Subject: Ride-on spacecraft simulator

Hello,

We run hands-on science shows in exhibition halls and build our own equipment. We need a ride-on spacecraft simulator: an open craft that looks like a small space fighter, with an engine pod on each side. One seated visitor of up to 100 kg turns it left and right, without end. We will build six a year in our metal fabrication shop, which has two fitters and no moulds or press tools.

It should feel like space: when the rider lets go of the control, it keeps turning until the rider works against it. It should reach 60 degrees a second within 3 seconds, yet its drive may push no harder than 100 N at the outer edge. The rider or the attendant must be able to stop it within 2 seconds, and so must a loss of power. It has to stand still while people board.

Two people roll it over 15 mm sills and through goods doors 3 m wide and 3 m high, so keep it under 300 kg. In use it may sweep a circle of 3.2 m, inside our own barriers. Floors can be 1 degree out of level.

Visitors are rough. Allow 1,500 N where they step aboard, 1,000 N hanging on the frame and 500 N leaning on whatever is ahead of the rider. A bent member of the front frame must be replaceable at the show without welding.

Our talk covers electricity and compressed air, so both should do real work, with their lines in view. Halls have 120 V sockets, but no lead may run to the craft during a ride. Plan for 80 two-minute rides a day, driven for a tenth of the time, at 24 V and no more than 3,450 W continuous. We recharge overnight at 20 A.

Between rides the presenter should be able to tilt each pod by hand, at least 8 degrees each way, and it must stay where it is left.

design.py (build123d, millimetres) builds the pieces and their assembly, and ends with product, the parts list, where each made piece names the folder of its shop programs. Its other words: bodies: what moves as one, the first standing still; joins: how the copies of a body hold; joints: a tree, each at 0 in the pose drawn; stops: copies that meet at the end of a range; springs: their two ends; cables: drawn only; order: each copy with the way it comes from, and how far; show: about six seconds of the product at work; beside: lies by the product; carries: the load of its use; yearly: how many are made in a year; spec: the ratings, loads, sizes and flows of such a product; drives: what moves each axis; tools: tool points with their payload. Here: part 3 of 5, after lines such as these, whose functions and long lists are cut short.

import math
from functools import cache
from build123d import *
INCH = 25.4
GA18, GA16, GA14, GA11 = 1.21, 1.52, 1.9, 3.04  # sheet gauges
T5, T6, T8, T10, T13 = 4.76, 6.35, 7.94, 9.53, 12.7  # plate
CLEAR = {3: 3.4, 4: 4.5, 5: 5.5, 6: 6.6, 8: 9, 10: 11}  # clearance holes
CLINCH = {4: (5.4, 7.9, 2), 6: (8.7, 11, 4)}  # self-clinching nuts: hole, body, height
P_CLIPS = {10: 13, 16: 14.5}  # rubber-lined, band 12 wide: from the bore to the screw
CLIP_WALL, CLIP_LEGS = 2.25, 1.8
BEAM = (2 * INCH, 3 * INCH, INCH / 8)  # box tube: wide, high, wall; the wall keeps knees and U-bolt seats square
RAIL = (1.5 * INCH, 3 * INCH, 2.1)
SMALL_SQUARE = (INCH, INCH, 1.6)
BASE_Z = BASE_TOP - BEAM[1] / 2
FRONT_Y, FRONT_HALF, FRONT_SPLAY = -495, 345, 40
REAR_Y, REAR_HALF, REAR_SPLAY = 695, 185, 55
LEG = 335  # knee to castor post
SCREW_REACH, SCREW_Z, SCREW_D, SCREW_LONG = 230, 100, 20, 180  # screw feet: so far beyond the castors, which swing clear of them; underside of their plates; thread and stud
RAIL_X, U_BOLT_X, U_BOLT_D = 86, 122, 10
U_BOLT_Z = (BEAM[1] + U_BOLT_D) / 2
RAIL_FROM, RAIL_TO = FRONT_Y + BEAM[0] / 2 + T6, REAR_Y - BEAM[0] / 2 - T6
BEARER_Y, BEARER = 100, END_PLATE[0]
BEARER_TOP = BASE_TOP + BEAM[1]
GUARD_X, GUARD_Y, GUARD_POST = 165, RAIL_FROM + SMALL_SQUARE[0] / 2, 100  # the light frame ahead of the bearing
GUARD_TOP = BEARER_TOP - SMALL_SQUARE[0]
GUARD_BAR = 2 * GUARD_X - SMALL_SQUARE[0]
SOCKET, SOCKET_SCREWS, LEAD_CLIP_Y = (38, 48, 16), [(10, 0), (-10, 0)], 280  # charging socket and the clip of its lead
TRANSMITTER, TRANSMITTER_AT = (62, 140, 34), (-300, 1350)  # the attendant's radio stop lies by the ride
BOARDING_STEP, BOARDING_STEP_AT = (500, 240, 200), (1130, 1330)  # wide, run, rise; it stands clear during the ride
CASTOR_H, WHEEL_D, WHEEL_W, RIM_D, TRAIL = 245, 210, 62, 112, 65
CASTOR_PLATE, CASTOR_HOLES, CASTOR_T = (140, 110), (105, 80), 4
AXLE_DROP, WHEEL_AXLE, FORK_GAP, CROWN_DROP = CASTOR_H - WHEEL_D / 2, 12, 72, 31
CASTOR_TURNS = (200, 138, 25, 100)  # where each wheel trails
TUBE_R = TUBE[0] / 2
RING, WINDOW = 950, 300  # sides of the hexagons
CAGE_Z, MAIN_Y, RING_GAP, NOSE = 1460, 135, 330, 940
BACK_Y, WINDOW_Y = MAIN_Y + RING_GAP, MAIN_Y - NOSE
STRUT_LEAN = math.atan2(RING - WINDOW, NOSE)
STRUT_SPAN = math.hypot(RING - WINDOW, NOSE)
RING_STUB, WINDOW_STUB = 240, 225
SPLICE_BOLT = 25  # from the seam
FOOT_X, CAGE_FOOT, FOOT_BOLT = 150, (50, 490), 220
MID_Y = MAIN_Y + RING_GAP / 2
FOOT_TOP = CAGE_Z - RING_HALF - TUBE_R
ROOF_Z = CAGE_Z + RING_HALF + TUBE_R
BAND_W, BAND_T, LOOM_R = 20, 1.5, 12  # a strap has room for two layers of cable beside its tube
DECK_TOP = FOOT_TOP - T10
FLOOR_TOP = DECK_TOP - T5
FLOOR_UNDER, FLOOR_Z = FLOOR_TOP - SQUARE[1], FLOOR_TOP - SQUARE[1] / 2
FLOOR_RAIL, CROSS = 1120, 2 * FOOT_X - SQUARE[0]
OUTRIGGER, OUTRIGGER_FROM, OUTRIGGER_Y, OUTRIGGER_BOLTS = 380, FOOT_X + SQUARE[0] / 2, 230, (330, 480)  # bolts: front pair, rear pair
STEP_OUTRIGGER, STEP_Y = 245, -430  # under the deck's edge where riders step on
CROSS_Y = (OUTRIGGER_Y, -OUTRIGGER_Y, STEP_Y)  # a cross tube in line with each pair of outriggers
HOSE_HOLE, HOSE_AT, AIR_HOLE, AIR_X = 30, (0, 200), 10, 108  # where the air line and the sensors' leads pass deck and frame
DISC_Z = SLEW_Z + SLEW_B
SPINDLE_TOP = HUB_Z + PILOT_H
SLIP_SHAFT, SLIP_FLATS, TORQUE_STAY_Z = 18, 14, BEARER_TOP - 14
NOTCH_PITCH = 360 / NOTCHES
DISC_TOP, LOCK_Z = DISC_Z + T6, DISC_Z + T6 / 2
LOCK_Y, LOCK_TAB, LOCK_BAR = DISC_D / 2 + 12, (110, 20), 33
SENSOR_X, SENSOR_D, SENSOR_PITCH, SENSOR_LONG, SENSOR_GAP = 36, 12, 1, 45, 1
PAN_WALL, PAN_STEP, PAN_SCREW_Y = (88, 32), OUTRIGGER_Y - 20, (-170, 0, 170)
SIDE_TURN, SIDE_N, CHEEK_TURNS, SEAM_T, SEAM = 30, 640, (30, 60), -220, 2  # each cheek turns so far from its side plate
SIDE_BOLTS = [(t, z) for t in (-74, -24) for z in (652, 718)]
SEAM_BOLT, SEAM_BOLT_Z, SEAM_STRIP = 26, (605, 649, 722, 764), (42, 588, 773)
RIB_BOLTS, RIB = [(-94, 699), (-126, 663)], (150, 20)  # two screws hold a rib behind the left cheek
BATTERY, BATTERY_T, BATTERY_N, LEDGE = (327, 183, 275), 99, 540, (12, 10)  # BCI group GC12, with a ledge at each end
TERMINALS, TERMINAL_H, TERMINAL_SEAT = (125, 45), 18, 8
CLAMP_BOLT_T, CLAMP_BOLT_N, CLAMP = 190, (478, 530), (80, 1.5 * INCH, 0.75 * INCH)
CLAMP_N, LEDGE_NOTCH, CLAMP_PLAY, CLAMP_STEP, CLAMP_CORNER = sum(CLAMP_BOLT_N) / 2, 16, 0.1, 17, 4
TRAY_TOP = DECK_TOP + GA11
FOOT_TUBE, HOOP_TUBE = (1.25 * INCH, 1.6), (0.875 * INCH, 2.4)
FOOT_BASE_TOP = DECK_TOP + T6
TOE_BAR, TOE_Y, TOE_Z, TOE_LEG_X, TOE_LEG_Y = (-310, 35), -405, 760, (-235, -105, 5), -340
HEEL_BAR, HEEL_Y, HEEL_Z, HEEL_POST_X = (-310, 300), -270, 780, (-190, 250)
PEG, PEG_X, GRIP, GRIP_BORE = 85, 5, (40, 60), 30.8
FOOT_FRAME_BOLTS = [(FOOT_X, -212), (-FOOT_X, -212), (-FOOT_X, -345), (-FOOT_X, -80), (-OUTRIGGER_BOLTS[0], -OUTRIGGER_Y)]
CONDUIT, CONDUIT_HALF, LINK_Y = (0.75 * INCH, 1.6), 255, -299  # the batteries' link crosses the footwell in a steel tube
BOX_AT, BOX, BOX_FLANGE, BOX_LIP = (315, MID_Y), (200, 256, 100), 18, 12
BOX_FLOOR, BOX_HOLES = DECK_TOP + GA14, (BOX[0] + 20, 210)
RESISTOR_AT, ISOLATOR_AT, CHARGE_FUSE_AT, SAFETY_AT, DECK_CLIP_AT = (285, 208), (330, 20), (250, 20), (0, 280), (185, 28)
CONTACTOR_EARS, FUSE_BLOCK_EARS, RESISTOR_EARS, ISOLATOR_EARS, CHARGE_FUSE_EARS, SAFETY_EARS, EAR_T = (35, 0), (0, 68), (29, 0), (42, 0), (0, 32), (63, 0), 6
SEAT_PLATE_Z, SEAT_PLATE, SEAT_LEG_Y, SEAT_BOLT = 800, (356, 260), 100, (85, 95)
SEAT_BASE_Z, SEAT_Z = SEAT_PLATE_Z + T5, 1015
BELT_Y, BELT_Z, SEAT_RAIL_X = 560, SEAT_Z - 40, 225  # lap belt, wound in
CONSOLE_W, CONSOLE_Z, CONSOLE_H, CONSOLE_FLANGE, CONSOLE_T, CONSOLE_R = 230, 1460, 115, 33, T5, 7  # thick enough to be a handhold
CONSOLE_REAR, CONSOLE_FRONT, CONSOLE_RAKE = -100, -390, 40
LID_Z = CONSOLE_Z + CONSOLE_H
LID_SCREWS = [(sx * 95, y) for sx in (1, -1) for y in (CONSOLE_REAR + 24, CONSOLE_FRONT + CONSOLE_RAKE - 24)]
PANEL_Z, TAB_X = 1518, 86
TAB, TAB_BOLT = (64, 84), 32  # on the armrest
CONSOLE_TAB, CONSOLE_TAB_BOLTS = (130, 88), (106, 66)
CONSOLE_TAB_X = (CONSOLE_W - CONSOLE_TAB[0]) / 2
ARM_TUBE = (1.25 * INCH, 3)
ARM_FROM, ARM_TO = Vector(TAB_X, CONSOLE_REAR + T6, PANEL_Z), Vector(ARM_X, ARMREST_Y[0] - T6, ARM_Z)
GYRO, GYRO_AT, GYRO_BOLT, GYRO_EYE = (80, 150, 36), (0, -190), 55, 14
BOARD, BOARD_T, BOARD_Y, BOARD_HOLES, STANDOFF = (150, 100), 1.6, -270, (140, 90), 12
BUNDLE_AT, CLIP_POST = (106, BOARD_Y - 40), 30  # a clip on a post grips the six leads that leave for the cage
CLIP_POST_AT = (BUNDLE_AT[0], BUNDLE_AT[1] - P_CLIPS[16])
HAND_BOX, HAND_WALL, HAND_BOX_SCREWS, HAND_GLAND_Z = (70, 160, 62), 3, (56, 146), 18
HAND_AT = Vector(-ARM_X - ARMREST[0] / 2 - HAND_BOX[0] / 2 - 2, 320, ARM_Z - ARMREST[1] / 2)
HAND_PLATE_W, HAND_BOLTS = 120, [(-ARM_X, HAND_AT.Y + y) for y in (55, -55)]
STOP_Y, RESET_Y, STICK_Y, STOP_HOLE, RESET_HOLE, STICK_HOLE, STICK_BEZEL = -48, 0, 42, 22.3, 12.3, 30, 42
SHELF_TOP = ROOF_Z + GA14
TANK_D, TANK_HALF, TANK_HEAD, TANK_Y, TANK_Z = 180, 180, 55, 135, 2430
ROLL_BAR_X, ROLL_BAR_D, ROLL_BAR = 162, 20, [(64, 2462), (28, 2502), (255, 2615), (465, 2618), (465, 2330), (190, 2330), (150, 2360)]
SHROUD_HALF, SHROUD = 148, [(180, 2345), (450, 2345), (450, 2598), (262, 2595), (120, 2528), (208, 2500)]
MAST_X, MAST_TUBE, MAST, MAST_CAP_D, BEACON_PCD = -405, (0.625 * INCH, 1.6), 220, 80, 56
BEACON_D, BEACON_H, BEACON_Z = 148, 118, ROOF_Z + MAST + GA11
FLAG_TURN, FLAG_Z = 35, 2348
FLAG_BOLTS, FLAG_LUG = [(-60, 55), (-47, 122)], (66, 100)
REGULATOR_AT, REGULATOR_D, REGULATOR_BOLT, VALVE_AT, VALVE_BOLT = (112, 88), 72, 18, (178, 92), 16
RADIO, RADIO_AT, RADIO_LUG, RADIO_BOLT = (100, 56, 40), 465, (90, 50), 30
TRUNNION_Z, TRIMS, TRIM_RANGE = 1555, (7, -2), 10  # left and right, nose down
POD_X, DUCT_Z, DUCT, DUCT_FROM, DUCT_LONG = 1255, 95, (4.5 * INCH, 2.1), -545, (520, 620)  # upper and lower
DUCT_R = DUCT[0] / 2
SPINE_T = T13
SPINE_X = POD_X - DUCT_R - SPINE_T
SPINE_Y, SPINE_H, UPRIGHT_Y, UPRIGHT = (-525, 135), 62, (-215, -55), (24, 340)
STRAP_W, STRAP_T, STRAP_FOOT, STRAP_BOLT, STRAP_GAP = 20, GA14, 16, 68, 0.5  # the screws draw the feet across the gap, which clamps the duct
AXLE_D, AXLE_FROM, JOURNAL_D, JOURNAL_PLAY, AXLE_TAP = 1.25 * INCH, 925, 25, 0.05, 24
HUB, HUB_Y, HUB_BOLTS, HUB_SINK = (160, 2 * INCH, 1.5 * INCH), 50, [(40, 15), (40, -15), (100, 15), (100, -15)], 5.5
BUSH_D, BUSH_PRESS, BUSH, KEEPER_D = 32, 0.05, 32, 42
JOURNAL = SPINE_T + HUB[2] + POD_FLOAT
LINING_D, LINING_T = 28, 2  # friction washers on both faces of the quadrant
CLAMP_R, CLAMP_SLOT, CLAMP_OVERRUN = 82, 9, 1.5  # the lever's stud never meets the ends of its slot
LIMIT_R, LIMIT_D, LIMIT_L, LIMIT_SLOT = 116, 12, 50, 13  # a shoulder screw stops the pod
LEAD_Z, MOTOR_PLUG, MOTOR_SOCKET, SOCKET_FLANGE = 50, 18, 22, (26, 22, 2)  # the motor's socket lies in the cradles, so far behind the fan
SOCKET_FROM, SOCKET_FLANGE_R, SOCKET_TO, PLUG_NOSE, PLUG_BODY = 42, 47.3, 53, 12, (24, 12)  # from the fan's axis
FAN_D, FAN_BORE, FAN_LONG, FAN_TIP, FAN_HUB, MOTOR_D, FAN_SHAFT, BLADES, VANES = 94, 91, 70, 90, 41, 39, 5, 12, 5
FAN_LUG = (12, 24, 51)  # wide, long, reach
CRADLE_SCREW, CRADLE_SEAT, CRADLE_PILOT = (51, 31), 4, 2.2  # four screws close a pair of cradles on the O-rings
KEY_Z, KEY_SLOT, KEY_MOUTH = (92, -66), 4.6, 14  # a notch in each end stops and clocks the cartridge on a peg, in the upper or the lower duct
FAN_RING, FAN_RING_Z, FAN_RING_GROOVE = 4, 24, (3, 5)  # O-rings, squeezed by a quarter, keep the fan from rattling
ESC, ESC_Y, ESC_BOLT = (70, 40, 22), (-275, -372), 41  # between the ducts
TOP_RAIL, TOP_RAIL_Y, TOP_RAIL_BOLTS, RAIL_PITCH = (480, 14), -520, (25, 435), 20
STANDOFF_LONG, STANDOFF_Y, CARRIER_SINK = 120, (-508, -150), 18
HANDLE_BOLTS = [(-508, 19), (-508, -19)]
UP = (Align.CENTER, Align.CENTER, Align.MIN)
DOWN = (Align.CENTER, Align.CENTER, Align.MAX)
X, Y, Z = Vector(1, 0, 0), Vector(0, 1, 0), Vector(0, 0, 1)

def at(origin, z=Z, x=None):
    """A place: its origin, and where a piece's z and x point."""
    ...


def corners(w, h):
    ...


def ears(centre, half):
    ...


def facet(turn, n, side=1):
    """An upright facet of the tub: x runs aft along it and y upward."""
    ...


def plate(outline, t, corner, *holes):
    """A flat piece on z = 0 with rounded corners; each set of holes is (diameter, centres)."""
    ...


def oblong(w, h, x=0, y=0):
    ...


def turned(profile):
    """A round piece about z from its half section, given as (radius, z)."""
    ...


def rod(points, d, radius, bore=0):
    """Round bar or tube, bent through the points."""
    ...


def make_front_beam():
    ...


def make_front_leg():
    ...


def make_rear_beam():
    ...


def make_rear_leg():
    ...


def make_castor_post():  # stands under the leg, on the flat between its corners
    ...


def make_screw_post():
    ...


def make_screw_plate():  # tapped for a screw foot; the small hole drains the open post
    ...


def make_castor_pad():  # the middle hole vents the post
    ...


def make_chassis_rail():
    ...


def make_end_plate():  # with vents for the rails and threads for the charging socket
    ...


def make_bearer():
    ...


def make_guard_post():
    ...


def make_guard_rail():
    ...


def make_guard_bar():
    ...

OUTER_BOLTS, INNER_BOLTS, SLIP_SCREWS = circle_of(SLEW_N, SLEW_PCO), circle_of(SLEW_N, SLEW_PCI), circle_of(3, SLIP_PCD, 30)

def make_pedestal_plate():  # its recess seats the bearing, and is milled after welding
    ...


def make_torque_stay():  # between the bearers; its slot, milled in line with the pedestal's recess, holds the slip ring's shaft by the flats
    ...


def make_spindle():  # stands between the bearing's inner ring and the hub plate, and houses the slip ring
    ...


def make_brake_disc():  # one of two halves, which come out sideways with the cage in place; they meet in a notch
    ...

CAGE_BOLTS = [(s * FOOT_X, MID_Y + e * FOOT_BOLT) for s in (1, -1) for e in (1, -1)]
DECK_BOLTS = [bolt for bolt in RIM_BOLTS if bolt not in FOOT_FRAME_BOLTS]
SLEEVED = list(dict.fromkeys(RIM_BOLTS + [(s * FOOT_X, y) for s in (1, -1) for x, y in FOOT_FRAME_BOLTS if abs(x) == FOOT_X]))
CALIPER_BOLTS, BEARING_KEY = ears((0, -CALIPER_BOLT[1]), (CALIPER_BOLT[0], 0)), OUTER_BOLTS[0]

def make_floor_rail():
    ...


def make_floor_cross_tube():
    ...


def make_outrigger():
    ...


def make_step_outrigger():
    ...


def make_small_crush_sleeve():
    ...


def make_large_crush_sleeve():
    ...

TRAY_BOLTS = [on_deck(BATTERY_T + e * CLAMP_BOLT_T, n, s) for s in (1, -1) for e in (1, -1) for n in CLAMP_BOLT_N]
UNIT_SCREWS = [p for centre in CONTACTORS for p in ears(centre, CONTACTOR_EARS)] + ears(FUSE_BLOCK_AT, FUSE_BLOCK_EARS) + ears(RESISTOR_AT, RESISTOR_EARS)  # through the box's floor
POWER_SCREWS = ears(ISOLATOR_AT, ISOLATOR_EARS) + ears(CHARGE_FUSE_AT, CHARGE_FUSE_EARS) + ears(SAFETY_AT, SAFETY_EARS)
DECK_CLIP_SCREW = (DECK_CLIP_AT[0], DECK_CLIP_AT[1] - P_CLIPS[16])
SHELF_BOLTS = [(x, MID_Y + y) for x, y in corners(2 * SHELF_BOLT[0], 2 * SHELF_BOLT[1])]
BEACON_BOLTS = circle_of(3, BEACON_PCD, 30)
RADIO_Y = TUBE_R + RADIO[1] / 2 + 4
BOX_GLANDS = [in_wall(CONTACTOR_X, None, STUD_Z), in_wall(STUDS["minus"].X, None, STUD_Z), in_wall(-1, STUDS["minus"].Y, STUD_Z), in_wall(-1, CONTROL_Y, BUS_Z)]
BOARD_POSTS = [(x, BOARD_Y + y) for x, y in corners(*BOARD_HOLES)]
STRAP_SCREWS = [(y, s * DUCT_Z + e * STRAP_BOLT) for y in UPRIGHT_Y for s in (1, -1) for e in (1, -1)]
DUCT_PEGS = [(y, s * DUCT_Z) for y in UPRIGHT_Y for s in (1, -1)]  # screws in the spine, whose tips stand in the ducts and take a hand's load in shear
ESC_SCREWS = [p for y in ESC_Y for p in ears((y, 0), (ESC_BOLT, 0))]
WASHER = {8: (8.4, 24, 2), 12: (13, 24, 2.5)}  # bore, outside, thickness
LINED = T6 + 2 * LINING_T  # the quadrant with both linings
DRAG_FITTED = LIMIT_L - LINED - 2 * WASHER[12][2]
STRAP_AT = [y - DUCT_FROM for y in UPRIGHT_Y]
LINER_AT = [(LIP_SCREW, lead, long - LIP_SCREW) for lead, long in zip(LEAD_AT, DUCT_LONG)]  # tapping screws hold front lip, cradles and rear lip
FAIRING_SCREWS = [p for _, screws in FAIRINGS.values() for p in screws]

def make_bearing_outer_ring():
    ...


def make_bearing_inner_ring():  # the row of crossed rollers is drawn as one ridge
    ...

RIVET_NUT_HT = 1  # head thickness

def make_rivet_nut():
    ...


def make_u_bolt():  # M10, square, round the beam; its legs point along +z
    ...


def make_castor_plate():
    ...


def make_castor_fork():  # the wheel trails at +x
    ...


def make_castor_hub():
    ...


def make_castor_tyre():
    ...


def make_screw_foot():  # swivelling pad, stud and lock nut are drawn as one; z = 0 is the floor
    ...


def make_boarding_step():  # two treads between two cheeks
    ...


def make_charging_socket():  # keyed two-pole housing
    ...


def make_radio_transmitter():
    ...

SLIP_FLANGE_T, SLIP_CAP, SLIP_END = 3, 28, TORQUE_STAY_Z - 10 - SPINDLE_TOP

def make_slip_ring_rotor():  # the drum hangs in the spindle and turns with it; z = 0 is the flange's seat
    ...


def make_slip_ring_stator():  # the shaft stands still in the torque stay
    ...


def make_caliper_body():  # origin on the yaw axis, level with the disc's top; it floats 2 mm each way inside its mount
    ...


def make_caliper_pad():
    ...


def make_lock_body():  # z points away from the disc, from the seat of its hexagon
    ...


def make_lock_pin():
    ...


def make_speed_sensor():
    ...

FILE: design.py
SEAT_BOLTS = [(x, MID_Y + y) for x, y in corners(2 * SEAT_BOLT[0], 2 * SEAT_BOLT[1])]
BELT_X = 258


def make_seat_base():  # pedestal, side hoops and slides, drawn as set for the ride
    low = SEAT_BASE_Z + 100
    with BuildPart() as base:
        with Locations((0, MID_Y, SEAT_BASE_Z)):
            Box(270, 250, 22, align=UP)
            Cylinder(85, 100, align=UP)
        with Locations((0, MID_Y, low)):
            Box(2 * SEAT_RAIL_X - 60, 190, 12)
        with Locations((0, MID_Y - 20, low + 6)):  # tilt mechanism
            Box(250, 230, 85, align=UP)
        for s in (1, -1):
            x = s * (SEAT_RAIL_X - 30)
            add(rod([(x, 185, SEAT_Z - 15), (x, 165, SEAT_Z - 60), (x, 240, low), (x, 590, low), (x, 620, SEAT_Z - 15)], 22, 25))
            with Locations((x, 405, SEAT_Z)):
                Box(44, 490, 28, align=DOWN)
            with Locations((s * BELT_X, BELT_Y, SEAT_Z - 6)):  # belt anchor
                Box(60, 40, 56, align=(Align.MAX if s > 0 else Align.MIN, Align.CENTER, Align.MAX))
            with Locations(at((s * BELT_X, BELT_Y, BELT_Z), X * s)):
                Cylinder(10 / 2, 22, align=DOWN, mode=Mode.SUBTRACT)
        add(rod([(x, y, SEAT_Z - 45) for x, y in ((165, 330), (165, 130), (-165, 130), (-165, 330))], 12, 25))  # slide release bar
        with Locations((0, 330, SEAT_Z - 48)):
            Box(2 * SEAT_RAIL_X - 90, 24, 24)
        add(rod([(SEAT_RAIL_X - 30, 400, low + 4), (SEAT_RAIL_X + 15, 400, low + 30), (SEAT_RAIL_X + 15, 750, low + 12)], 16, 20))  # recline lever
        with Locations(*[(x, y, SEAT_BASE_Z) for x, y in SEAT_BOLTS]):
            Cylinder(10 / 2, 22, align=UP, mode=Mode.SUBTRACT)
    return base.part


def make_belt_reel():  # z is its screw's axis
    with BuildPart() as reel:
        add(plate(oblong(100, 50, 30), 4, 8, (CLEAR[10], [(0, 0)])))
        with Locations((55, 0, 4)):
            Cylinder(32, 52, align=UP)
    return reel.part


def make_belt_buckle():
    with BuildPart() as buckle:
        add(plate(oblong(130, 28, 50), 4, 8, (CLEAR[10], [(0, 0)])))
        with Locations((115, 0, 0)):
            Box(70, 44, 22, align=UP)
    return buckle.part


def ring_nut(d, outside, high):
    with BuildPart() as nut:
        with BuildSketch():
            RegularPolygon(outside / 2, 6, major_radius=False)
            Circle(d / 2, mode=Mode.SUBTRACT)
        extrude(amount=high)
    return nut.part


STICK_BALL, STICK_SWING = 9, 20


def make_joystick_body():
    with BuildPart() as body:
        Cylinder(STICK_BEZEL / 2, 4, align=UP)
        Cylinder(STICK_HOLE / 2, 34, align=DOWN)
        Sphere(STICK_BALL + 0.03, mode=Mode.SUBTRACT)
    return body.part


def make_joystick_nut():
    return ring_nut(STICK_HOLE, 36, 5)


def make_joystick_lever():
    with BuildPart() as lever:
        Sphere(STICK_BALL)
        Cylinder(4, 40, align=UP)
        with Locations((0, 0, 28)):
            Cone(8, 13, 34, align=UP)
    return lever.part


def make_reset_button():
    return turned([(0, -22), (6, -22), (6, 0), (8.5, 0), (8.5, 3), (5, 3), (5, 6), (0, 6)])


def make_reset_nut():
    return ring_nut(12, 15, 3)


def make_boarding_lamp():
    return turned([(0, -30), (11, -30), (11, 0), (15, 0), (15, 5), (12, 5), (12, 24), (7, 30), (0, 30)])


def make_boarding_lamp_nut():
    return ring_nut(22, 28, 5)


def make_rate_gyro():
    w, long, high = GYRO
    with BuildPart() as gyro:
        with BuildSketch(Plane.YZ):
            Polygon((-long / 2, 0), (long / 2, 0), (long / 2 - 22, high), (22 - long / 2, high), align=None)
        extrude(amount=w / 2, both=True)
        fillet(gyro.faces().sort_by(Axis.Z)[-1].edges(), 4)
        with Locations(*ears((0, 0), (0, GYRO_BOLT))):
            Cylinder(4 / 2, 10, align=UP, mode=Mode.SUBTRACT)
    return gyro.part


@cache
def make_compressor_tank():  # tank and roll cage, drawn where they stand
    with BuildPart() as tank:
        with BuildSketch(Plane.XY.offset(TANK_Z).shift_origin((0, TANK_Y, TANK_Z))):
            Rectangle(2 * TANK_HALF, TANK_D)
            with Locations((TANK_HALF, 0), (-TANK_HALF, 0)):
                Ellipse(TANK_HEAD, TANK_D / 2)
            with Locations((TANK_HALF - 2, 0), (2 - TANK_HALF, 0)):  # weld beads
                Rectangle(6, TANK_D + 4)
            split(bisect_by=Plane.XZ)
        revolve(axis=Axis((0, TANK_Y, TANK_Z), X))
        for s in (1, -1):
            add(rod([(s * ROLL_BAR_X, y, z) for y, z in ROLL_BAR], ROLL_BAR_D, 22))
        for y, z in ((46, 2506), (452, 2612)):
            with Locations(at((0, y, z), X)):
                Cylinder(ROLL_BAR_D / 2 - 2, 2 * ROLL_BAR_X)
    return tank.part


@cache
def make_compressor_shroud():
    with BuildPart() as shroud:
        with BuildSketch(Plane.YZ):
            Polygon(*SHROUD, align=None)
        extrude(amount=SHROUD_HALF, both=True)
        for s in (1, -1):  # louvres
            with Locations(at((s * SHROUD_HALF, 335, 2450), X, Y)), GridLocations(1, 18, 1, 10):
                Box(130, 7, 10, mode=Mode.SUBTRACT)
        with Locations(*[(x, y, SHELF_TOP) for x, y in SHELF_BOLTS]):  # rubber feet
            Cylinder(18, SHROUD[0][1] - SHELF_TOP + 4, align=UP)
            Cylinder(6 / 2, 16, align=UP, mode=Mode.SUBTRACT)
        with Locations(*[(0, ROLL_BAR[4][0] - 4, z) for z in (2385, 2560)]):  # bosses that grip the roll cage
            Box(2 * ROLL_BAR_X + ROLL_BAR_D + 6, ROLL_BAR_D + 14, 20)
        for part in (make_compressor_tank(), make_compressor_fittings(), make_compressor_cord_wrap()):
            add(part, mode=Mode.SUBTRACT)
    return shroud.part


COUPLER, OUTLETS = 42, [(SHROUD_HALF, y, 2555) for y in (290, 340)]


@cache
def make_compressor_fittings():  # gauge panel, handles, and a manifold with two 1/4 inch quick couplers that shut themselves
    (y1, z1), (y0, z0), (_, last, level) = *SHROUD[3:5], OUTLETS[-1]
    slope = Vector(0, y1 - y0, z1 - z0)
    with BuildPart() as fittings:
        with Locations(at((0, (y0 + y1) / 2, (z0 + z1) / 2), X.cross(slope), X)):
            Box(2 * SHROUD_HALF - 20, slope.length - 30, 4, align=UP)
            with Locations((-70, 0), (0, 0), (70, 0)):
                Cylinder(22, 14, align=UP)
            with Locations((0, -55, 6), (0, 50, 6)):
                Box(2 * SHROUD_HALF - 10, 18, 12)
        with Locations((SHROUD_HALF - 12, last + 10, level)):
            Box(20, last + 10 - (y0 + y1) / 2, 14, align=(Align.MAX, Align.MAX, Align.CENTER))
        with Locations(*[at(p, X) for p in OUTLETS]):
            add(turned([(0, -14), (6, -14), (6, 0), (8, 0), (8, 12), (11, 12), (11, 34), (6, 34), (6, COUPLER), (0, COUPLER)]))
    return fittings.part


@cache
def make_compressor_cord_wrap():
    with BuildPart() as wrap:
        with Locations(Pos(SHROUD_HALF, 418, 2445) * Rot(-8, 0, 0)):
            Box(26, 30, 200, align=(Align.MIN, Align.CENTER, Align.CENTER))
        fillet(wrap.edges().group_by(Axis.X)[-1], 9)
        with Locations(*[at((SHROUD_HALF, 418, 2445 + s * 40), X) for s in (1, -1)]):  # barbed pegs
            add(turned([(0, -14), (4, -14), (7, -8), (5, -8), (5, 0), (0, 0)]))
    return wrap.part


LAMP_ROWS, LAMP_D = ((22, 0), (60, 18), (98, 0)), 9  # height and turn of each ring of ten


def lamp_places():
    return [Rot(0, 0, turn + 36 * k) * at((BEACON_D / 2, 0, z), X) for z, turn in LAMP_ROWS for k in range(10)]


@cache
def make_beacon_lamps():
    with BuildPart() as lamps:
        with Locations((0, 0, 14)):
            Cylinder(BEACON_D / 2 - 4, BEACON_H - 24, align=UP)
            Cylinder(BEACON_D / 2 - 8, BEACON_H - 24, align=UP, mode=Mode.SUBTRACT)
        with Locations(*lamp_places()):
            add(turned([(0, -6), (LAMP_D / 2, -6), (LAMP_D / 2, 3), (LAMP_D / 4, 6), (0, 6)]))
    return lamps.part


def make_beacon_drum():
    with BuildPart() as drum:
        Cylinder(BEACON_D / 2, BEACON_H, align=UP)
        fillet(drum.edges().filter_by(GeomType.CIRCLE), 5)
        add(make_beacon_lamps(), mode=Mode.SUBTRACT)
        with Locations(*BEACON_BOLTS):
            Cylinder(5 / 2, 11, align=UP, mode=Mode.SUBTRACT)
    return drum.part


def make_air_regulator():
    r = REGULATOR_D / 2
    with BuildPart() as regulator:
        add(turned([(0, 0), (r - 6, 0), (r - 6, 26), (r, 28), (r, 56), (r - 4, 60), (0, 60)]))
        with Locations(at((0, 0, 14), Y)):  # 1/4 inch ports
            Cylinder(9, REGULATOR_D + 6)
        with Locations(*ears((0, 0), (REGULATOR_BOLT, 0))):
            Cylinder(5 / 2, 12, align=UP, mode=Mode.SUBTRACT)
    return regulator.part


VALVE_H = 20


def make_brake_valve():
    with BuildPart() as valve:
        Box(26, 44, VALVE_H, align=UP)
        Box(28, 22, 52, align=UP)
        with Locations(*ears((0, 0), (0, VALVE_BOLT))):
            Cylinder(CLEAR[4] / 2, VALVE_H, align=UP, mode=Mode.SUBTRACT)
    return valve.part


def make_radio_receiver():
    with BuildPart() as radio:
        Box(*RADIO, align=UP)
        fillet(radio.edges().filter_by(Axis.Z), 6)
        with Locations(at((-RADIO[0] / 2 + 14, 0, RADIO[2] / 2), Y)):  # stub aerial
            Cylinder(6, RADIO[1] / 2 + 45, align=UP)
        with Locations(*ears((0, 0), (RADIO_BOLT, 0))):
            Cylinder(5 / 2, 13, align=UP, mode=Mode.SUBTRACT)
    return radio.part


def wound_strap(r):
    """Round a tube along z, with the cables at +x."""
    lobe = r + 1
    a = math.acos((r - LOOM_R) / lobe)
    with BuildPart() as strap:
        with BuildSketch():
            for grow, mode in ((BAND_T, Mode.ADD), (0, Mode.SUBTRACT)):
                big, small = r + grow, LOOM_R + grow
                p, q = (big * math.cos(a), big * math.sin(a)), (lobe + small * math.cos(a), small * math.sin(a))
                with BuildLine():
                    ThreePointArc(p, (-big, 0), (p[0], -p[1]))
                    Line((p[0], -p[1]), (q[0], -q[1]))
                    ThreePointArc((q[0], -q[1]), (lobe + small, 0), q)
                    Line(q, p)
                make_face(mode=mode)
        extrude(amount=BAND_W / 2, both=True)
    return strap.part


def make_cable_strap():
    return wound_strap(TUBE_R)


def make_arm_strap():
    return wound_strap(ARM_TUBE[0] / 2)


def make_foot_grip():  # pushed on the peg; z = 0 is the peg's top
    r, bore = GRIP[0] / 2, GRIP_BORE / 2
    return turned([(0, 0), (bore, 0), (bore, 5 - GRIP[1]), (r, 5 - GRIP[1]), (r, 1), (r - 4, 5), (0, 5)])


def make_bar_plug():  # z = 0 is the bar's end
    r, rib = FOOT_TUBE[0] / 2, FOOT_TUBE[0] / 2 - FOOT_TUBE[1] + 0.4
    return turned([(0, 0), (rib - 3, 0), (rib - 3, -12), (rib - 1, -12), (rib, -10), (rib, 0), (r, 0), (r, 2), (r - 2, 3), (0, 3)])


def grommet(hole, bore, long):
    """Pushed into its hole, 3 per cent oversize; z = 0 is the face under its head."""
    r = 1.03 * hole / 2
    return turned([(bore / 2, -long), (r - 0.8, -long), (r, 1 - long), (r, 0), (r + 2, 0), (r + 2, 2), (bore / 2, 2)])


def make_conduit_bush():
    return grommet(CONDUIT[0] - 2 * CONDUIT[1], 12.2, 7)


def make_air_line_bush():
    return grommet(AIR_HOLE, 6, 6)


def make_deck_grommet():
    return grommet(HOSE_HOLE, 22, 7)


def p_clip(bore):  # band and rubber lining are drawn as one
    """Closed round a bundle along y; z = 0 is the face that it is screwed to."""
    outer, screw_at = bore / 2 + CLIP_WALL, P_CLIPS[bore]
    with BuildPart() as clip:
        add(plate(oblong(screw_at + 6, 12, screw_at / 2 + 3), CLIP_LEGS, 1, (5.3, [(screw_at, 0)])))
        with Locations(at((0, 0, outer), Y)):
            Cylinder(outer - 0.02, 14.4)
            Cylinder(bore / 2, 14.4, mode=Mode.SUBTRACT)
    return clip.part


def make_lead_clip():
    return p_clip(10)


def make_bundle_clip():
    return p_clip(16)


def make_fan_ring():
    with BuildPart() as ring:
        Torus((FAN_D + FAN_RING) / 2, FAN_RING / 2)
    return ring.part


def make_trunnion_bush():
    return turned([(JOURNAL_D / 2, 0), (BUSH_D / 2 - 0.5, 0), ((BUSH_D + BUSH_PRESS) / 2, 0.5), ((BUSH_D + BUSH_PRESS) / 2, BUSH), (JOURNAL_D / 2, BUSH)])


def lining(bore):
    return turned([(bore / 2, 0), (LINING_D / 2, 0), (LINING_D / 2, LINING_T), (bore / 2, LINING_T)])


def make_clamp_lining():
    return lining(8.2)


def make_drag_lining():
    return lining(LIMIT_D + 0.2)


def make_lever_washer():
    bore, outside, thick = WASHER[8]
    return turned([(bore / 2, 0), (outside / 2, 0), (outside / 2, thick), (bore / 2, thick)])


def make_motor_socket():  # z runs outward from the fan's axis; a rib in the bore keys the plug
    with BuildPart() as socket:
        with Locations((0, 0, SOCKET_FROM)):
            Cylinder(MOTOR_SOCKET / 2, SOCKET_TO - SOCKET_FROM, align=UP)
        with Locations((0, 0, SOCKET_FLANGE_R)):
            Box(*SOCKET_FLANGE, align=UP)
        with Locations((0, 0, DUCT_R - PLUG_NOSE)):
            Cylinder(MOTOR_PLUG / 2, PLUG_NOSE, align=UP, mode=Mode.SUBTRACT)
            with Locations((MOTOR_PLUG / 2, 0)):
                Box(2, 2, SOCKET_TO - DUCT_R + PLUG_NOSE, align=UP)
    return socket.part


def make_motor_plug():  # pushed in through the duct's wall once the cartridge is home
    with BuildPart() as body:
        with Locations((0, 0, DUCT_R)):
            Cylinder(MOTOR_PLUG / 2, PLUG_NOSE, align=DOWN)
            chamfer(body.edges().group_by(Axis.Z)[0], 1)
            with Locations((MOTOR_PLUG / 2, 0)):
                Box(2.2, 2.2, PLUG_NOSE, align=DOWN, mode=Mode.SUBTRACT)
            Cylinder(PLUG_BODY[0] / 2, PLUG_BODY[1], align=UP)
    return body.part


def make_fan_housing():  # shroud, vanes and motor tube
    with BuildPart() as housing:
        Cylinder(FAN_D / 2, FAN_LONG)
        Box(FAN_LUG[0], 2 * FAN_LUG[2], FAN_LUG[1])
        Cylinder(FAN_BORE / 2, FAN_LONG, mode=Mode.SUBTRACT)
        with Locations((0, 0, 11)):
            Cylinder(MOTOR_D / 2 + 1.5, 38)
            with PolarLocations((FAN_BORE + MOTOR_D) / 4 + 0.5, VANES):
                Box((FAN_BORE - MOTOR_D) / 2, 1.6, 26)
        Cylinder(MOTOR_D / 2, FAN_LONG, mode=Mode.SUBTRACT)
    return housing.part


def make_fan_motor():  # with its tail cone
    r, bore = MOTOR_D / 2, FAN_SHAFT / 2 + 0.02
    return turned([(bore, -8), (r, -8), (r, 55), (r - 5, 68), (5, 79), (0, 80), (0, 32), (bore, 32)])


def make_fan_rotor():
    hub = FAN_HUB / 2
    with BuildPart() as blade:
        for r, chord, pitch in ((hub - 2, 19, 58), (FAN_TIP / 2 - 1.2, 24, 34)):
            with BuildSketch(Plane.YZ.offset(r)):
                with Locations((0, -21)):
                    Rectangle(chord, 1.4, rotation=pitch)
        loft(ruled=True)
    with BuildPart() as rotor:
        add(turned([(0, -54), (5, -52), (14, -43), (hub, -32), (hub, -10), (FAN_SHAFT / 2, -10), (FAN_SHAFT / 2, 31), (0, 31)]))
        with PolarLocations(0, BLADES):
            add(blade.part)
    return rotor.part


ESC_EAR_T = 3


def make_speed_controller():
    with BuildPart() as unit:
        add(plate(oblong(2 * ESC_BOLT + 12, 20), ESC_EAR_T, 4, (CLEAR[4], ears((0, 0), (ESC_BOLT, 0)))))
        Box(*ESC, align=UP)
        with Locations((0, 0, ESC[2])), GridLocations(1, 6, 1, 5):  # cooling fins
            Box(ESC[0], 3, 8, mode=Mode.SUBTRACT)
    return unit.part


STANDOFF_STUD, STANDOFF_TAP = 12, 16

def make_fairing_standoff():
    with BuildPart() as standoff:
        with BuildSketch():
            RegularPolygon(13 / 2, 6, major_radius=False)
        extrude(amount=STANDOFF_LONG)
        Cylinder(8 / 2, STANDOFF_STUD, align=DOWN)
        with Locations((0, 0, STANDOFF_LONG)):
            Hole(8 / 2, STANDOFF_TAP)
    return standoff.part


# Standard fasteners. Nuts have nylon inserts; screws and studs in tapped metal are fitted with medium thread lock.
# The splice screws work in shear across their sleeves, and are only snugged, to 6 N m.

BASE_FASTENERS = {
    "U-bolt nut": "ISO10511 M10", "Castor screw": "ISO4762 M10x25", "Castor nut": "ISO10511 M10", "Socket screw": "ISO4762 M4x20", "Lead clip screw": "ISO7380 M5x16", "Housing screw": "ISO4762 M8x45"}
CAGE_FASTENERS = {
    "Spindle screw": "ISO4762 M8x100", "Slip ring screw": "ISO4762 M4x12", "Caliper screw": "ISO4762 M10x25", "Sensor nut": "ISO4035 M12x1", "Pan screw": "ISO7380 M5x16",
    "Deck screw": "ISO7380 M8x70", "Deck nut": "ISO10511 M8", "Foot frame screw": "ISO7380 M8x75", "Foot frame nut": "ISO10511 M8", "Deck clip screw": "ISO4762 M5x8",
    "Cage screw": "ISO4762 M10x80", "Cage nut": "ISO10511 M10", "Splice screw": "ISO4762 M8x55", "Splice nut": "ISO10511 M8",
    "Tray screw": "ISO4762 M6x35", "Tray nut": "ISO10511 M6", "Side plate screw": "ISO7380 M6x10", "Side plate nut": "CLINCH M6", "Seam screw": "ISO7380 M5x16", "Seam nut": "ISO10511 M5",
    "Rib screw": "ISO7380 M5x16", "Rib nut": "ISO10511 M5", "Terminal nut": "ISO10511 M8", "Power screw": "ISO4762 M4x12", "Unit screw": "ISO4762 M4x12", "Box screw": "ISO7380 M4x8", "Box nut": "CLINCH M4",
    "Seat screw": "ISO4762 M10x25", "Belt screw": "ISO4762 M10x20", "Hand plate screw": "ISO7380 M6x20", "Hand box screw": "TAPPING 3.5x13",
    "Armrest screw": "ISO4762 M8x20", "Console screw": "ISO7380 M6x12", "Post screw": "ISO4762 M5x12", "Board standoff": "STANDOFF M3x12", "Board screw": "ISO7045 M3x6",
    "Lid screw": "ISO7380 M4x16", "Lid nut": "ISO10511 M4", "Gyro screw": "ISO7380 M4x12", "Compressor screw": "ISO4762 M6x16", "Beacon screw": "ISO4762 M5x12", "Flag screw": "ISO7380 M5x8",
    "Regulator screw": "ISO4762 M5x12", "Valve screw": "ISO4762 M4x25", "Radio screw": "ISO4762 M5x16", "Trunnion screw": "ISO4762 M8x20"}
POD_FASTENERS = {
    "Hub screw": "ISO4762 M5x40", "Drag washer": "ISO7089 M12", "Strap screw": "ISO7380 M5x12", "Spine screw": "ISO7380 M4x20", "Controller screw": "ISO4762 M4x10",
    "Duct screw": "TAPPING 3.5x9.5", "Cradle screw": "TAPPING 2.9x13", "Rail screw": "ISO7380 M4x16", "Carrier screw": "ISO10642 M8x20", "Fairing screw": "ISO7380 M4x8", "Handle screw": "ISO7380 M5x20"}
FASTENERS = BASE_FASTENERS | CAGE_FASTENERS | POD_FASTENERS
CAP_HEAD = {4: (7, 3), 5: (8.5, 4), 6: (10, 5), 8: (13, 6), 10: (16, 8)}  # head, key
BUTTON_HEAD = {4: (7.6, 2.2, 2.5), 5: (9.5, 2.75, 3), 6: (10.5, 3.3, 4), 8: (14, 4.4, 5)}  # head, height, key
PAN_HEAD = {2.9: (5.5, 2.4), 3: (5.6, 2.4), 3.5: (6.6, 2.9)}
NUT = {4: (7, 3.2, 5), 5: (8, 4.7, 6.2), 6: (10, 5.2, 7), 8: (13, 6.8, 9.2), 10: (16, 8.4, 11.4)}  # across flats, height, height with the insert


def screw(d, long, head, key=0, point=0.1):
    """head is its half section above z = 0; point is the tip's taper as a share of d."""
    top = max(z for _, z in head)
    with BuildPart() as piece:
        add(turned([(0, -long), (d / 2 - min(point, 0.4) * d, -long), (d / 2, point * d - long), (d / 2, 0), *head, (0, top)]))
        with BuildSketch(Plane.XY.offset(top)):
            if key:
                RegularPolygon(key / 2, 6, major_radius=False)
            else:
                Rectangle(0.9 * d, 0.2 * d)
                Rectangle(0.2 * d, 0.9 * d)
        extrude(amount=-0.55 * top, mode=Mode.SUBTRACT)
    return piece.part


@cache
def standard(name):
    kind, size = FASTENERS[name].split()
    d, long = ([float(v) for v in size.lstrip("M").split("x")] + [0])[:2]
    if kind == "ISO4762":
        r = CAP_HEAD[d][0] / 2
        return screw(d, long, [(r, 0), (r, 0.9 * d), (r - 0.1 * d, d)], CAP_HEAD[d][1], 0.06)
    if kind == "ISO7380":
        head, high, key = BUTTON_HEAD[d]
        return screw(d, long, [(head / 2, 0), (head / 2, 0.15 * high), (0.43 * head, 0.5 * high), (0.33 * head, 0.8 * high), (0.24 * head, high)], key)
    if kind in ("ISO7045", "TAPPING"):
        head, high = PAN_HEAD[d]
        return screw(d, long, [(head / 2, 0), (head / 2, 0.5 * high), (0.3 * head, high)], point=0.8 if kind == "TAPPING" else 0.1)
    if kind == "ISO10511":
        flats, high, locking = NUT[d]
        with BuildPart() as nut:
            add(ring_nut(d, flats, high))
            add(turned([(d / 2, high), (0.47 * flats, high), (0.4 * flats, locking), (d / 2, locking)]))
        return nut.part
    if kind == "ISO10642":
        head = 1.12 * d
        with BuildPart() as sunk:
            add(turned([(0, -long), (0.4 * d, -long), (d / 2, 0.1 * d - long), (d / 2, d / 2 - head), (head, 0), (0, 0)]))
            with BuildSketch():
                RegularPolygon(BUTTON_HEAD[d][2] / 2, 6, major_radius=False)
            extrude(amount=-0.4 * d, mode=Mode.SUBTRACT)
        return sunk.part
    if kind == "ISO4035":
        return ring_nut(d, 1.5 * d, d / 2)
    if kind == "CLINCH":
        shank, body, high = CLINCH[d]
        return turned([(d / 2, -0.9), (shank / 2, -0.9), (shank / 2, 0), (body / 2, 0), (body / 2, high), (d / 2, high)])
    if kind == "STANDOFF":
        return turned([(d / 2, 0), (4.2 / 2, 0), (4.2 / 2, long), (d / 2, long)])
    bore, outside, thick = WASHER[d]
    return turned([(bore / 2, 0), (outside / 2, 0), (outside / 2, thick), (bore / 2, thick)])


# Where the copies stand

SIDES = (1, -1)  # left, right
FLIP = Rot(180, 0, 0)


def on(place, points, z=0, flip=False):
    """Places at the points of a face; flipped, they look the other way."""
    return [place * Pos(x, y, z) * (FLIP if flip else Location()) for x, y in points]


FLOOR = Location()
KNEES = [(Vector(s * half, y, BASE_Z), Vector(s * math.cos(a), e * math.sin(a)), Vector(s * math.sin(a), -e * math.cos(a)))
         for y, half, a, e in ((FRONT_Y, FRONT_HALF, math.radians(FRONT_SPLAY), -1), (REAR_Y, REAR_HALF, math.radians(REAR_SPLAY), 1)) for s in SIDES]
LEGS = [at(knee, way, out) for knee, way, out in KNEES]
CASTORS = [at(knee + way * LEG + Z * (CASTOR_H - BASE_Z), Z, way) for knee, way, _ in KNEES]
SCREWS = [p * Pos(SCREW_REACH, 0, -CASTOR_H) for p in CASTORS]  # on the floor, under the legs' ends
FORKS = [Pos(c.position) * Rot(0, 0, turn) for c, turn in zip(CASTORS, CASTOR_TURNS)]
WHEELS = [f * at((TRAIL, 0, -AXLE_DROP), Y) for f in FORKS]
END_PLATES = [at((0, RAIL_FROM - T6, BASE_Z), Y, X), at((0, RAIL_TO + T6, BASE_Z), -Y, X)]
U_BOLTS = [p * Pos(s * U_BOLT_X, 0, -BEAM[0] / 2) for p in END_PLATES for s in SIDES]
SOCKET_PLACE = END_PLATES[1] * Pos(0, 0, T6)
RIVET_NUTS = [at((RAIL_X, LEAD_CLIP_Y, BASE_Z - RAIL[1] / 2), -Z, X)] + [at((s * OUTRIGGER_FROM, y, FLOOR_Z), X * s, Y) for s in SIDES for y in PAN_SCREW_Y]
LEAD_CLIP = RIVET_NUTS[0] * Pos(-P_CLIPS[10], 0, RIVET_NUT_HT)
SLEWING = Pos(0, 0, DISC_Z) * FLIP  # counterbores down, so that the disc lies on a whole face
SLIP_RING_PLACE = Pos(0, 0, SPINDLE_TOP)
LOCK_BLOCK = at((0, LOCK_Y, LOCK_Z), Y, -X)
LOCK = LOCK_BLOCK * Pos(0, 0, T10)
SENSORS = on(LOCK, ears((0, 0), (SENSOR_X, 0)))


def radial(k):
    return Vector(math.cos(math.radians(60 * k)), 0, math.sin(math.radians(60 * k)))


def node(side, y, k):
    """Corner k of a hexagon, counted from the rider's left over the top."""
    return Vector(0, y, CAGE_Z) + radial(k) * side


def hexagon(side, y):
    return [at(node(side, y, k), radial(k + 2), radial(k + 0.5)) for k in range(6)]


MAIN_RING, BACK_RING, WINDOW_RING = hexagon(RING, MAIN_Y), hexagon(RING, BACK_Y), hexagon(WINDOW, WINDOW_Y)
BOTTOM = 4  # the side of a hexagon that lies on the feet
STRUTS = [at(node(RING, MAIN_Y, k), node(WINDOW, WINDOW_Y, k) - node(RING, MAIN_Y, k), radial(k) * math.cos(STRUT_LEAN) - Y * math.sin(STRUT_LEAN)) for k in range(6)]
WINDOW_STUBS = [p * Pos(0, 0, STRUT_SPAN) * FLIP for p in STRUTS]
SLEEVES = [p * Pos(0, 0, RING_STUB) for p in STRUTS] + [p * Pos(0, 0, WINDOW_STUB) for p in WINDOW_STUBS]
GUSSET = at(node(RING, MAIN_Y, 1), radial(5).cross(node(WINDOW, WINDOW_Y, 1) - node(RING, MAIN_Y, 1)), radial(5)) * Pos(0, 0, -T5 / 2)
REGULATOR, VALVE = on(GUSSET, (REGULATOR_AT, VALVE_AT), flip=True)
RADIO_PLACE = STRUTS[2] * at((0, 0, RADIO_AT), -Y, Z) * Pos(0, 0, -T5 / 2)
MAST_FOOT = Pos(MAST_X, MAIN_Y, ROOF_Z)
FLAG_PLACE = Pos(MAST_X, MAIN_Y, FLAG_Z) * Rot(0, 0, FLAG_TURN) * at((0, 0, 0), -Y, X) * Pos(0, 0, -T5 / 2)

# The tubes that carry cables, turned so that the cables lie at +x, and the straps along each
LOOMS = {"left strut": (STRUTS[0] * Rot(0, 0, -90), (172, 690, 988)), "right strut": (STRUTS[3] * Rot(0, 0, 90), (380, 745)), "top strut": (STRUTS[2] * Rot(0, 0, 235), (335, 600, 960)),
         "upper left": (MAIN_RING[0] * Rot(0, 0, 180), (219, 548)), "top": (MAIN_RING[1] * Rot(0, 0, 180), (138, 845)),
         "upper right": (MAIN_RING[2] * Rot(0, 0, 180), (324, 688)), "lower right": (MAIN_RING[3] * Rot(0, 0, 90), (130, 702)),
         "lower left": (MAIN_RING[5] * Rot(0, 0, 90), (369, 850)), "window left": (WINDOW_RING[0] * Rot(0, 0, 180), (55, 167, 230)),
         "window top": (WINDOW_RING[1] * Rot(0, 0, 180), (60, 237)), "window right": (WINDOW_RING[2] * Rot(0, 0, 180), (65, 127)),
         "window low": (WINDOW_RING[5] * Rot(0, 0, 180), (45,))}
BANDS = [place * Pos(0, 0, s) for place, spots in LOOMS.values() for s in spots]

SIDE_FACES = [facet(SIDE_TURN, SIDE_N, s) for s in SIDES]  # z looks outward on the left and inward on the right
SEAMS = [p * Pos(SEAM_T, 0, 0) for p in SIDE_FACES]
CHEEKS = [p * Rot(0, -s * turn, 0) for p, s, turn in zip(SEAMS, SIDES, CHEEK_TURNS)]
TRAYS = [Pos(0, 0, DECK_TOP) * Rot(0, 0, -s * SIDE_TURN) for s in SIDES]
BATTERIES = [p * Pos(s * BATTERY_N, BATTERY_T, GA11) * Rot(0, 0, 90 - 90 * s) for p, s in zip(TRAYS, SIDES)]
TERMINAL_WAYS = {(0, 1): -X, (0, -1): -Y, (1, 1): Y, (1, -1): -X}  # by battery and pole, in the battery's own frame
POLES = {(k, pole): BATTERIES[k] * at((TERMINALS[1], pole * TERMINALS[0], BATTERY[2]), Z, way) for (k, pole), way in TERMINAL_WAYS.items()}
POWER_BOX = Pos(*BOX_AT, DECK_TOP)
DECK_CLIP = at((*DECK_CLIP_AT, DECK_TOP), Z, -Y)
CLAMPS = [p * Pos(s * CLAMP_N, BATTERY_T + e * CLAMP_BOLT_T, GA11) * Rot(0, 0, 90 - 90 * e) for p, s in zip(TRAYS, SIDES) for e in (1, -1)]
SIDE_SCREWS = [q for p, s in zip(SIDE_FACES, SIDES) for q in on(p, SIDE_BOLTS, s * GA11, s < 0)]
SEAM_SCREWS = [q for seam, cheek_, s in zip(SEAMS, CHEEKS, SIDES) for p, x in ((seam, SEAM_BOLT), (cheek_, -SEAM_BOLT)) for q in on(p, [(x, z) for z in SEAM_BOLT_Z], s * GA11, s < 0)]
BAR_ENDS = [at((x, y, z), X * e) for bar, y, z in ((TOE_BAR, TOE_Y, TOE_Z), (HEEL_BAR, HEEL_Y, HEEL_Z)) for x, e in zip(bar, (-1, 1))]
BELTS = [at((s * BELT_X, BELT_Y, BELT_Z), X * s, Z) for s in SIDES]
PANEL = at((0, CONSOLE_REAR, PANEL_Z), Y, X)
HAND = Pos(HAND_AT)
STOP_BUTTON, RESET, STICK = on(HAND, [(0, STOP_Y), (0, RESET_Y), (0, STICK_Y)], HAND_BOX[2])
HAND_GLAND = HAND * at((0, HAND_BOX[1] / 2, HAND_GLAND_Z), Y, X)
GLAND_NUTS = [p * Pos(0, 0, -GA14) * FLIP for p in BOX_GLANDS] + [HAND_GLAND * Pos(0, 0, -HAND_WALL) * FLIP]
ARM_WAY = (ARM_TO - ARM_FROM).normalized()
ARM_LOOM, ARM_STRAPS = at(ARM_FROM, ARM_WAY, ARM_WAY.cross(ARM_WAY.cross(Z))), (110, 190)
BOARD_Z = CONSOLE_Z + STANDOFF
BUNDLE_CLIP = at((*BUNDLE_AT, CONSOLE_Z + CONSOLE_T + CLIP_POST), Z, -Y)

TRUNNIONS = [at((s * SPINE_X, MID_Y, TRUNNION_Z), X * s, Y) for s in SIDES]
PODS = [Pos(0, MID_Y, TRUNNION_Z) * Rot(trim, 0, 0) for trim in TRIMS]
SPINES = [p * at((s * SPINE_X, 0, 0), X * s, Y) for p, s in zip(PODS, SIDES)]
DUCTS = [p * at((s * POD_X, DUCT_FROM, e * DUCT_Z), Y, X * e) for e in (1, -1) for p, s in zip(PODS, SIDES)]  # upper left and right, lower left and right
FANS = [p * Pos(0, 0, STRAP_AT[0]) * Rot(0, 180 * (k // 2), 0) * Pos(0, 0, -KEY_Z[k // 2]) for k, p in enumerate(DUCTS)]  # the upper ones blow aft
CRADLES = FANS + [p * Rot(0, 0, 180) for p in FANS]
MOTOR_SOCKETS = [p * at((0, 0, LEAD_Z), Y, X) for p in FANS]
ESCS = [p * Pos(y, 0, SPINE_T) for y in ESC_Y for p in SPINES]
TOP_RAILS = [PODS[k] * at((SIDES[k] * POD_X - e * T10 / 2, TOP_RAIL_Y, e * (DUCT_Z + DUCT_R)), X * e, Y) for k, e in ((0, 1), (1, 1), (1, -1))]  # the right pod has one underneath too
CLAMP_SEATS, LIMITS = ([p * Pos(r, 0, 0) * FLIP for p in SPINES] for r in (CLAMP_R, LIMIT_R))  # z points inboard, from the spine's face
LINING_AT = (0, LINING_T + T6)
LEVER_WASHERS = [p * Pos(0, 0, LINED) for p in CLAMP_SEATS]
DRAG_SPRINGS = [p * Pos(0, 0, LINED + WASHER[12][2]) for p in LIMITS]
DUCT_STRAPS = [p * at((y, e * DUCT_Z, SPINE_T), Z, Y) for p, s in zip(SPINES, SIDES) for e in (s, -s) for y in UPRIGHT_Y]
LEVERS = [p * Pos(0, 0, WASHER[8][2]) * Rot(0, 0, 90 * s) for p, s in zip(LEVER_WASHERS, SIDES)]
CARRIER = SPINES[0] * Pos(0, 0, SPINE_T + STANDOFF_LONG)
FAIRING = CARRIER * Pos(0, 0, T6)

FASTENED = {
    "U-bolt nut": [q for p in U_BOLTS for q in on(p, ears((0, 0), (0, U_BOLT_Z)), BEAM[0] / 2 + T6)],
    "Castor screw": [q for p in CASTORS for q in on(p, corners(*CASTOR_HOLES), T5)],
    "Castor nut": [q for p in CASTORS for q in on(p, corners(*CASTOR_HOLES), -CASTOR_T, True)],
    "Socket screw": on(SOCKET_PLACE, SOCKET_SCREWS, SOCKET[2]),
    "Lead clip screw": [LEAD_CLIP * Pos(P_CLIPS[10], 0, CLIP_LEGS)],
    "Housing screw": on(FLOOR, OUTER_BOLTS, DISC_TOP),
    "Spindle screw": on(FLOOR, INNER_BOLTS, FLOOR_TOP),
    "Slip ring screw": on(SLIP_RING_PLACE, SLIP_SCREWS, SLIP_FLANGE_T),
    "Caliper screw": on(FLOOR, CALIPER_BOLTS, FLOOR_UNDER + T6),
    "Sensor nut": SENSORS,
    "Pan screw": [p * Pos(0, 0, RIVET_NUT_HT + GA16) for p in RIVET_NUTS[1:]],
    "Deck screw": on(FLOOR, DECK_BOLTS, DECK_TOP),
    "Deck nut": on(FLOOR, DECK_BOLTS, FLOOR_UNDER, True),
    "Foot frame screw": on(FLOOR, FOOT_FRAME_BOLTS, FOOT_BASE_TOP),
    "Foot frame nut": on(FLOOR, FOOT_FRAME_BOLTS, FLOOR_UNDER, True),
    "Deck clip screw": on(FLOOR, [DECK_CLIP_SCREW], DECK_TOP + CLIP_LEGS),
    "Cage screw": on(FLOOR, CAGE_BOLTS, FOOT_TOP),
    "Cage nut": on(FLOOR, CAGE_BOLTS, FLOOR_UNDER, True),
    "Splice screw": [p * at((TUBE_R, 0, SPLICE_BOLT), X) for p in SLEEVES],
    "Splice nut": [p * at((-TUBE_R, 0, SPLICE_BOLT), -X) for p in SLEEVES],
    "Tray screw": on(FLOOR, TRAY_BOLTS, TRAY_TOP + CLAMP[2]),
    "Tray nut": on(FLOOR, TRAY_BOLTS, FLOOR_TOP, True),
    "Side plate screw": SIDE_SCREWS,
    "Side plate nut": [p * Pos(0, 0, -2 * GA11) * FLIP for p in SIDE_SCREWS],
    "Seam screw": SEAM_SCREWS,
    "Seam nut": [p * Pos(0, 0, -2 * GA11) * FLIP for p in SEAM_SCREWS],
    "Rib screw": on(CHEEKS[0], RIB_BOLTS, GA11),
    "Rib nut": on(CHEEKS[0], RIB_BOLTS, -GA11, True),
    "Terminal nut": [POLES[k, -1] * Pos(0, 0, TERMINAL_SEAT) for k in (0, 1)],
    "Power screw": on(FLOOR, POWER_SCREWS, DECK_TOP + EAR_T),
    "Unit screw": on(FLOOR, UNIT_SCREWS, BOX_FLOOR + EAR_T),
    "Box screw": on(POWER_BOX, corners(*BOX_HOLES), BOX[2] + GA14),
    "Box nut": on(POWER_BOX, corners(*BOX_HOLES), BOX[2] - GA14, True),
    "Seat screw": on(FLOOR, SEAT_BOLTS, SEAT_PLATE_Z, True),
    "Belt screw": [p * Pos(0, 0, 4) for p in BELTS],
    "Hand plate screw": on(FLOOR, HAND_BOLTS, HAND_AT.Z - T5, True),
    "Hand box screw": on(HAND, corners(*HAND_BOX_SCREWS), -T5, True),
    "Armrest screw": on(at(ARM_TO, -Y, X), ears((0, 0), (0, TAB_BOLT))),
    "Console screw": on(PANEL * Pos(CONSOLE_TAB_X, 0, 0), corners(*CONSOLE_TAB_BOLTS), -CONSOLE_T, True),
    "Post screw": [Pos(*CLIP_POST_AT, CONSOLE_Z) * FLIP, BUNDLE_CLIP * Pos(P_CLIPS[16], 0, CLIP_LEGS)],
    "Board standoff": on(FLOOR, BOARD_POSTS, CONSOLE_Z),
    "Board screw": on(FLOOR, BOARD_POSTS, BOARD_Z + BOARD_T),
    "Lid screw": on(FLOOR, LID_SCREWS, LID_Z + GA11),
    "Lid nut": on(FLOOR, LID_SCREWS, LID_Z - CONSOLE_T, True),
    "Gyro screw": on(FLOOR, ears(GYRO_AT, (0, GYRO_BOLT)), LID_Z, True),
    "Compressor screw": on(FLOOR, SHELF_BOLTS, ROOF_Z, True),
    "Beacon screw": on(MAST_FOOT, BEACON_BOLTS, MAST, True),
    "Flag screw": on(FLAG_PLACE, FLAG_BOLTS, T5 + GA11),
    "Regulator screw": on(GUSSET, ears(REGULATOR_AT, (REGULATOR_BOLT, 0)), T5),
    "Valve screw": on(VALVE, ears((0, 0), (0, VALVE_BOLT)), VALVE_H),
    "Radio screw": on(RADIO_PLACE, ears((0, RADIO_Y), (RADIO_BOLT, 0)), 0, True),
    "Trunnion screw": [p * Pos(0, 0, JOURNAL + GA11) for p in TRUNNIONS],
    "Hub screw": [q for p in SPINES for q in on(p, HUB_BOLTS, SPINE_T + HUB[2] - HUB_SINK)],
    "Drag washer": [p * Pos(0, 0, z) for p in DRAG_SPRINGS for z in (-WASHER[12][2], DRAG_FITTED)],
    "Strap screw": [q for p in SPINES for q in on(p, STRAP_SCREWS, SPINE_T + STRAP_GAP + STRAP_T)],
    "Spine screw": [q for p in SPINES for q in on(p, DUCT_PEGS, 0, True)],
    "Controller screw": [q for p in SPINES for q in on(p, ESC_SCREWS, SPINE_T + ESC_EAR_T)],
    "Duct screw": [p * at((s * DUCT_R, 0, z), X * s) for k, p in enumerate(DUCTS) for s in SIDES for z in LINER_AT[k // 2]],
    "Cradle screw": [p * at((CRADLE_SEAT, CRADLE_SCREW[0], e * CRADLE_SCREW[1]), X) for k in range(4) for p in CRADLES[k::4] for e in (1, -1)],
    "Rail screw": [p * at((y, TOP_RAIL[1], T10 / 2), Y) for p in TOP_RAILS for y in TOP_RAIL_BOLTS],
    "Carrier screw": on(FAIRING, [(y, 0) for y in STANDOFF_Y]),
    "Fairing screw": on(FAIRING, FAIRING_SCREWS, GA11),
    "Handle screw": on(SPINES[0], HANDLE_BOLTS, -T8, True)}


def each(make, places):
    piece = make()
    return [place * piece for place in places]


def fitted(name):
    return [place * standard(name) for place in FASTENED[name]]


if __name__ == "__main__":
    assembly = Compound(children=[
        *each(make_chassis_rail, [at((s * RAIL_X, RAIL_FROM, BASE_Z), Y, -X) for s in SIDES]),  # Chassis rail
        *each(make_end_plate, END_PLATES),  # End plate
        *each(make_bearer, [at((-BEARER / 2, s * BEARER_Y, BEARER_TOP - BEAM[1] / 2), X, Y) for s in SIDES]),  # Bearer
        Pos(0, 0, BEARER_TOP) * make_pedestal_plate(),  # Pedestal plate-1
        Pos(0, 0, TORQUE_STAY_Z) * make_torque_stay(),  # Torque stay-1
        *each(make_guard_post, [Pos(s * GUARD_X, GUARD_Y, GUARD_TOP - GUARD_POST) for s in SIDES]),  # Guard post
        *each(make_guard_rail, [at((s * GUARD_X, RAIL_FROM, GUARD_TOP + SMALL_SQUARE[1] / 2), Y, X) for s in SIDES]),  # Guard rail
        at((-GUARD_BAR / 2, GUARD_Y, GUARD_TOP - SMALL_SQUARE[1] / 2), X, Y) * make_guard_bar(),  # Guard bar-1
        at((-FRONT_HALF, FRONT_Y, BASE_Z), X, Y) * make_front_beam(),  # Front beam-1
        at((REAR_HALF, REAR_Y, BASE_Z), -X, -Y) * make_rear_beam(),  # Rear beam-1
        *each(make_front_leg, LEGS[:2]),  # Front leg
        *each(make_rear_leg, LEGS[2:]),  # Rear leg
        *each(make_castor_post, [p * Pos(0, 0, T5) * Rot(0, 0, 90) for p in CASTORS]),  # Castor post
        *each(make_castor_pad, CASTORS),  # Castor pad
        *each(make_screw_post, [p * Pos(0, 0, SCREW_Z + INCH) for p in SCREWS]),  # Screw post
        *each(make_screw_plate, [p * Pos(0, 0, SCREW_Z) for p in SCREWS]),  # Screw plate
        *each(make_screw_foot, SCREWS),  # Screw foot
        *each(make_u_bolt, U_BOLTS),  # U-bolt
        *each(make_castor_plate, CASTORS),  # Castor plate
        *each(make_castor_fork, FORKS),  # Castor fork
        *each(make_castor_hub, WHEELS),  # Castor hub
        *each(make_castor_tyre, WHEELS),  # Castor tyre
        SOCKET_PLACE * make_charging_socket(),  # Charging socket-1
        *each(make_rivet_nut, RIVET_NUTS),  # Rivet nut
        LEAD_CLIP * make_lead_clip(),  # Lead clip-1
        Pos(*TRANSMITTER_AT, 0) * make_radio_transmitter(),  # Radio transmitter-1
        Pos(*BOARDING_STEP_AT, 0) * make_boarding_step(),  # Boarding step-1
        SLEWING * make_bearing_outer_ring(),  # Bearing outer ring-1
        SLEWING * make_bearing_inner_ring(),  # Bearing inner ring-1
        *each(make_brake_disc, [Pos(0, 0, DISC_Z) * Rot(0, 0, NOTCH_PITCH + turn) for turn in (0, 180)]),  # Brake disc
        FLOOR * make_spindle(),  # Spindle-1
        SLIP_RING_PLACE * make_slip_ring_stator(),  # Slip ring stator-1
        SLIP_RING_PLACE * make_slip_ring_rotor(),  # Slip ring rotor-1
        Pos(0, 0, DISC_TOP) * make_caliper_body(),  # Caliper body-1
        Pos(0, 0, DISC_TOP) * make_caliper_pad(),  # Caliper pad-1
        LOCK * make_lock_body(),  # Lock body-1
        LOCK * make_lock_pin(),  # Lock pin-1
        *each(make_speed_sensor, SENSORS),  # Speed sensor
        *each(make_floor_rail, [at((s * FOOT_X, 0, FLOOR_Z), Y, X * s) for s in SIDES]),  # Floor rail
        *each(make_floor_cross_tube, [at((-CROSS / 2, y, FLOOR_Z), X, Y) for y in CROSS_Y]),  # Floor cross tube
        *each(make_outrigger, [at((s * OUTRIGGER_FROM, e * OUTRIGGER_Y, FLOOR_Z), X * s, Y * s) for s in SIDES for e in SIDES]),  # Outrigger
        *each(make_step_outrigger, [at((s * OUTRIGGER_FROM, STEP_Y, FLOOR_Z), X * s, Y * s) for s in SIDES]),  # Step outrigger
        *each(make_small_crush_sleeve, on(FLOOR, SLEEVED, FLOOR_UNDER)),  # Small crush sleeve
        *each(make_large_crush_sleeve, on(FLOOR, CAGE_BOLTS, FLOOR_UNDER)),  # Large crush sleeve
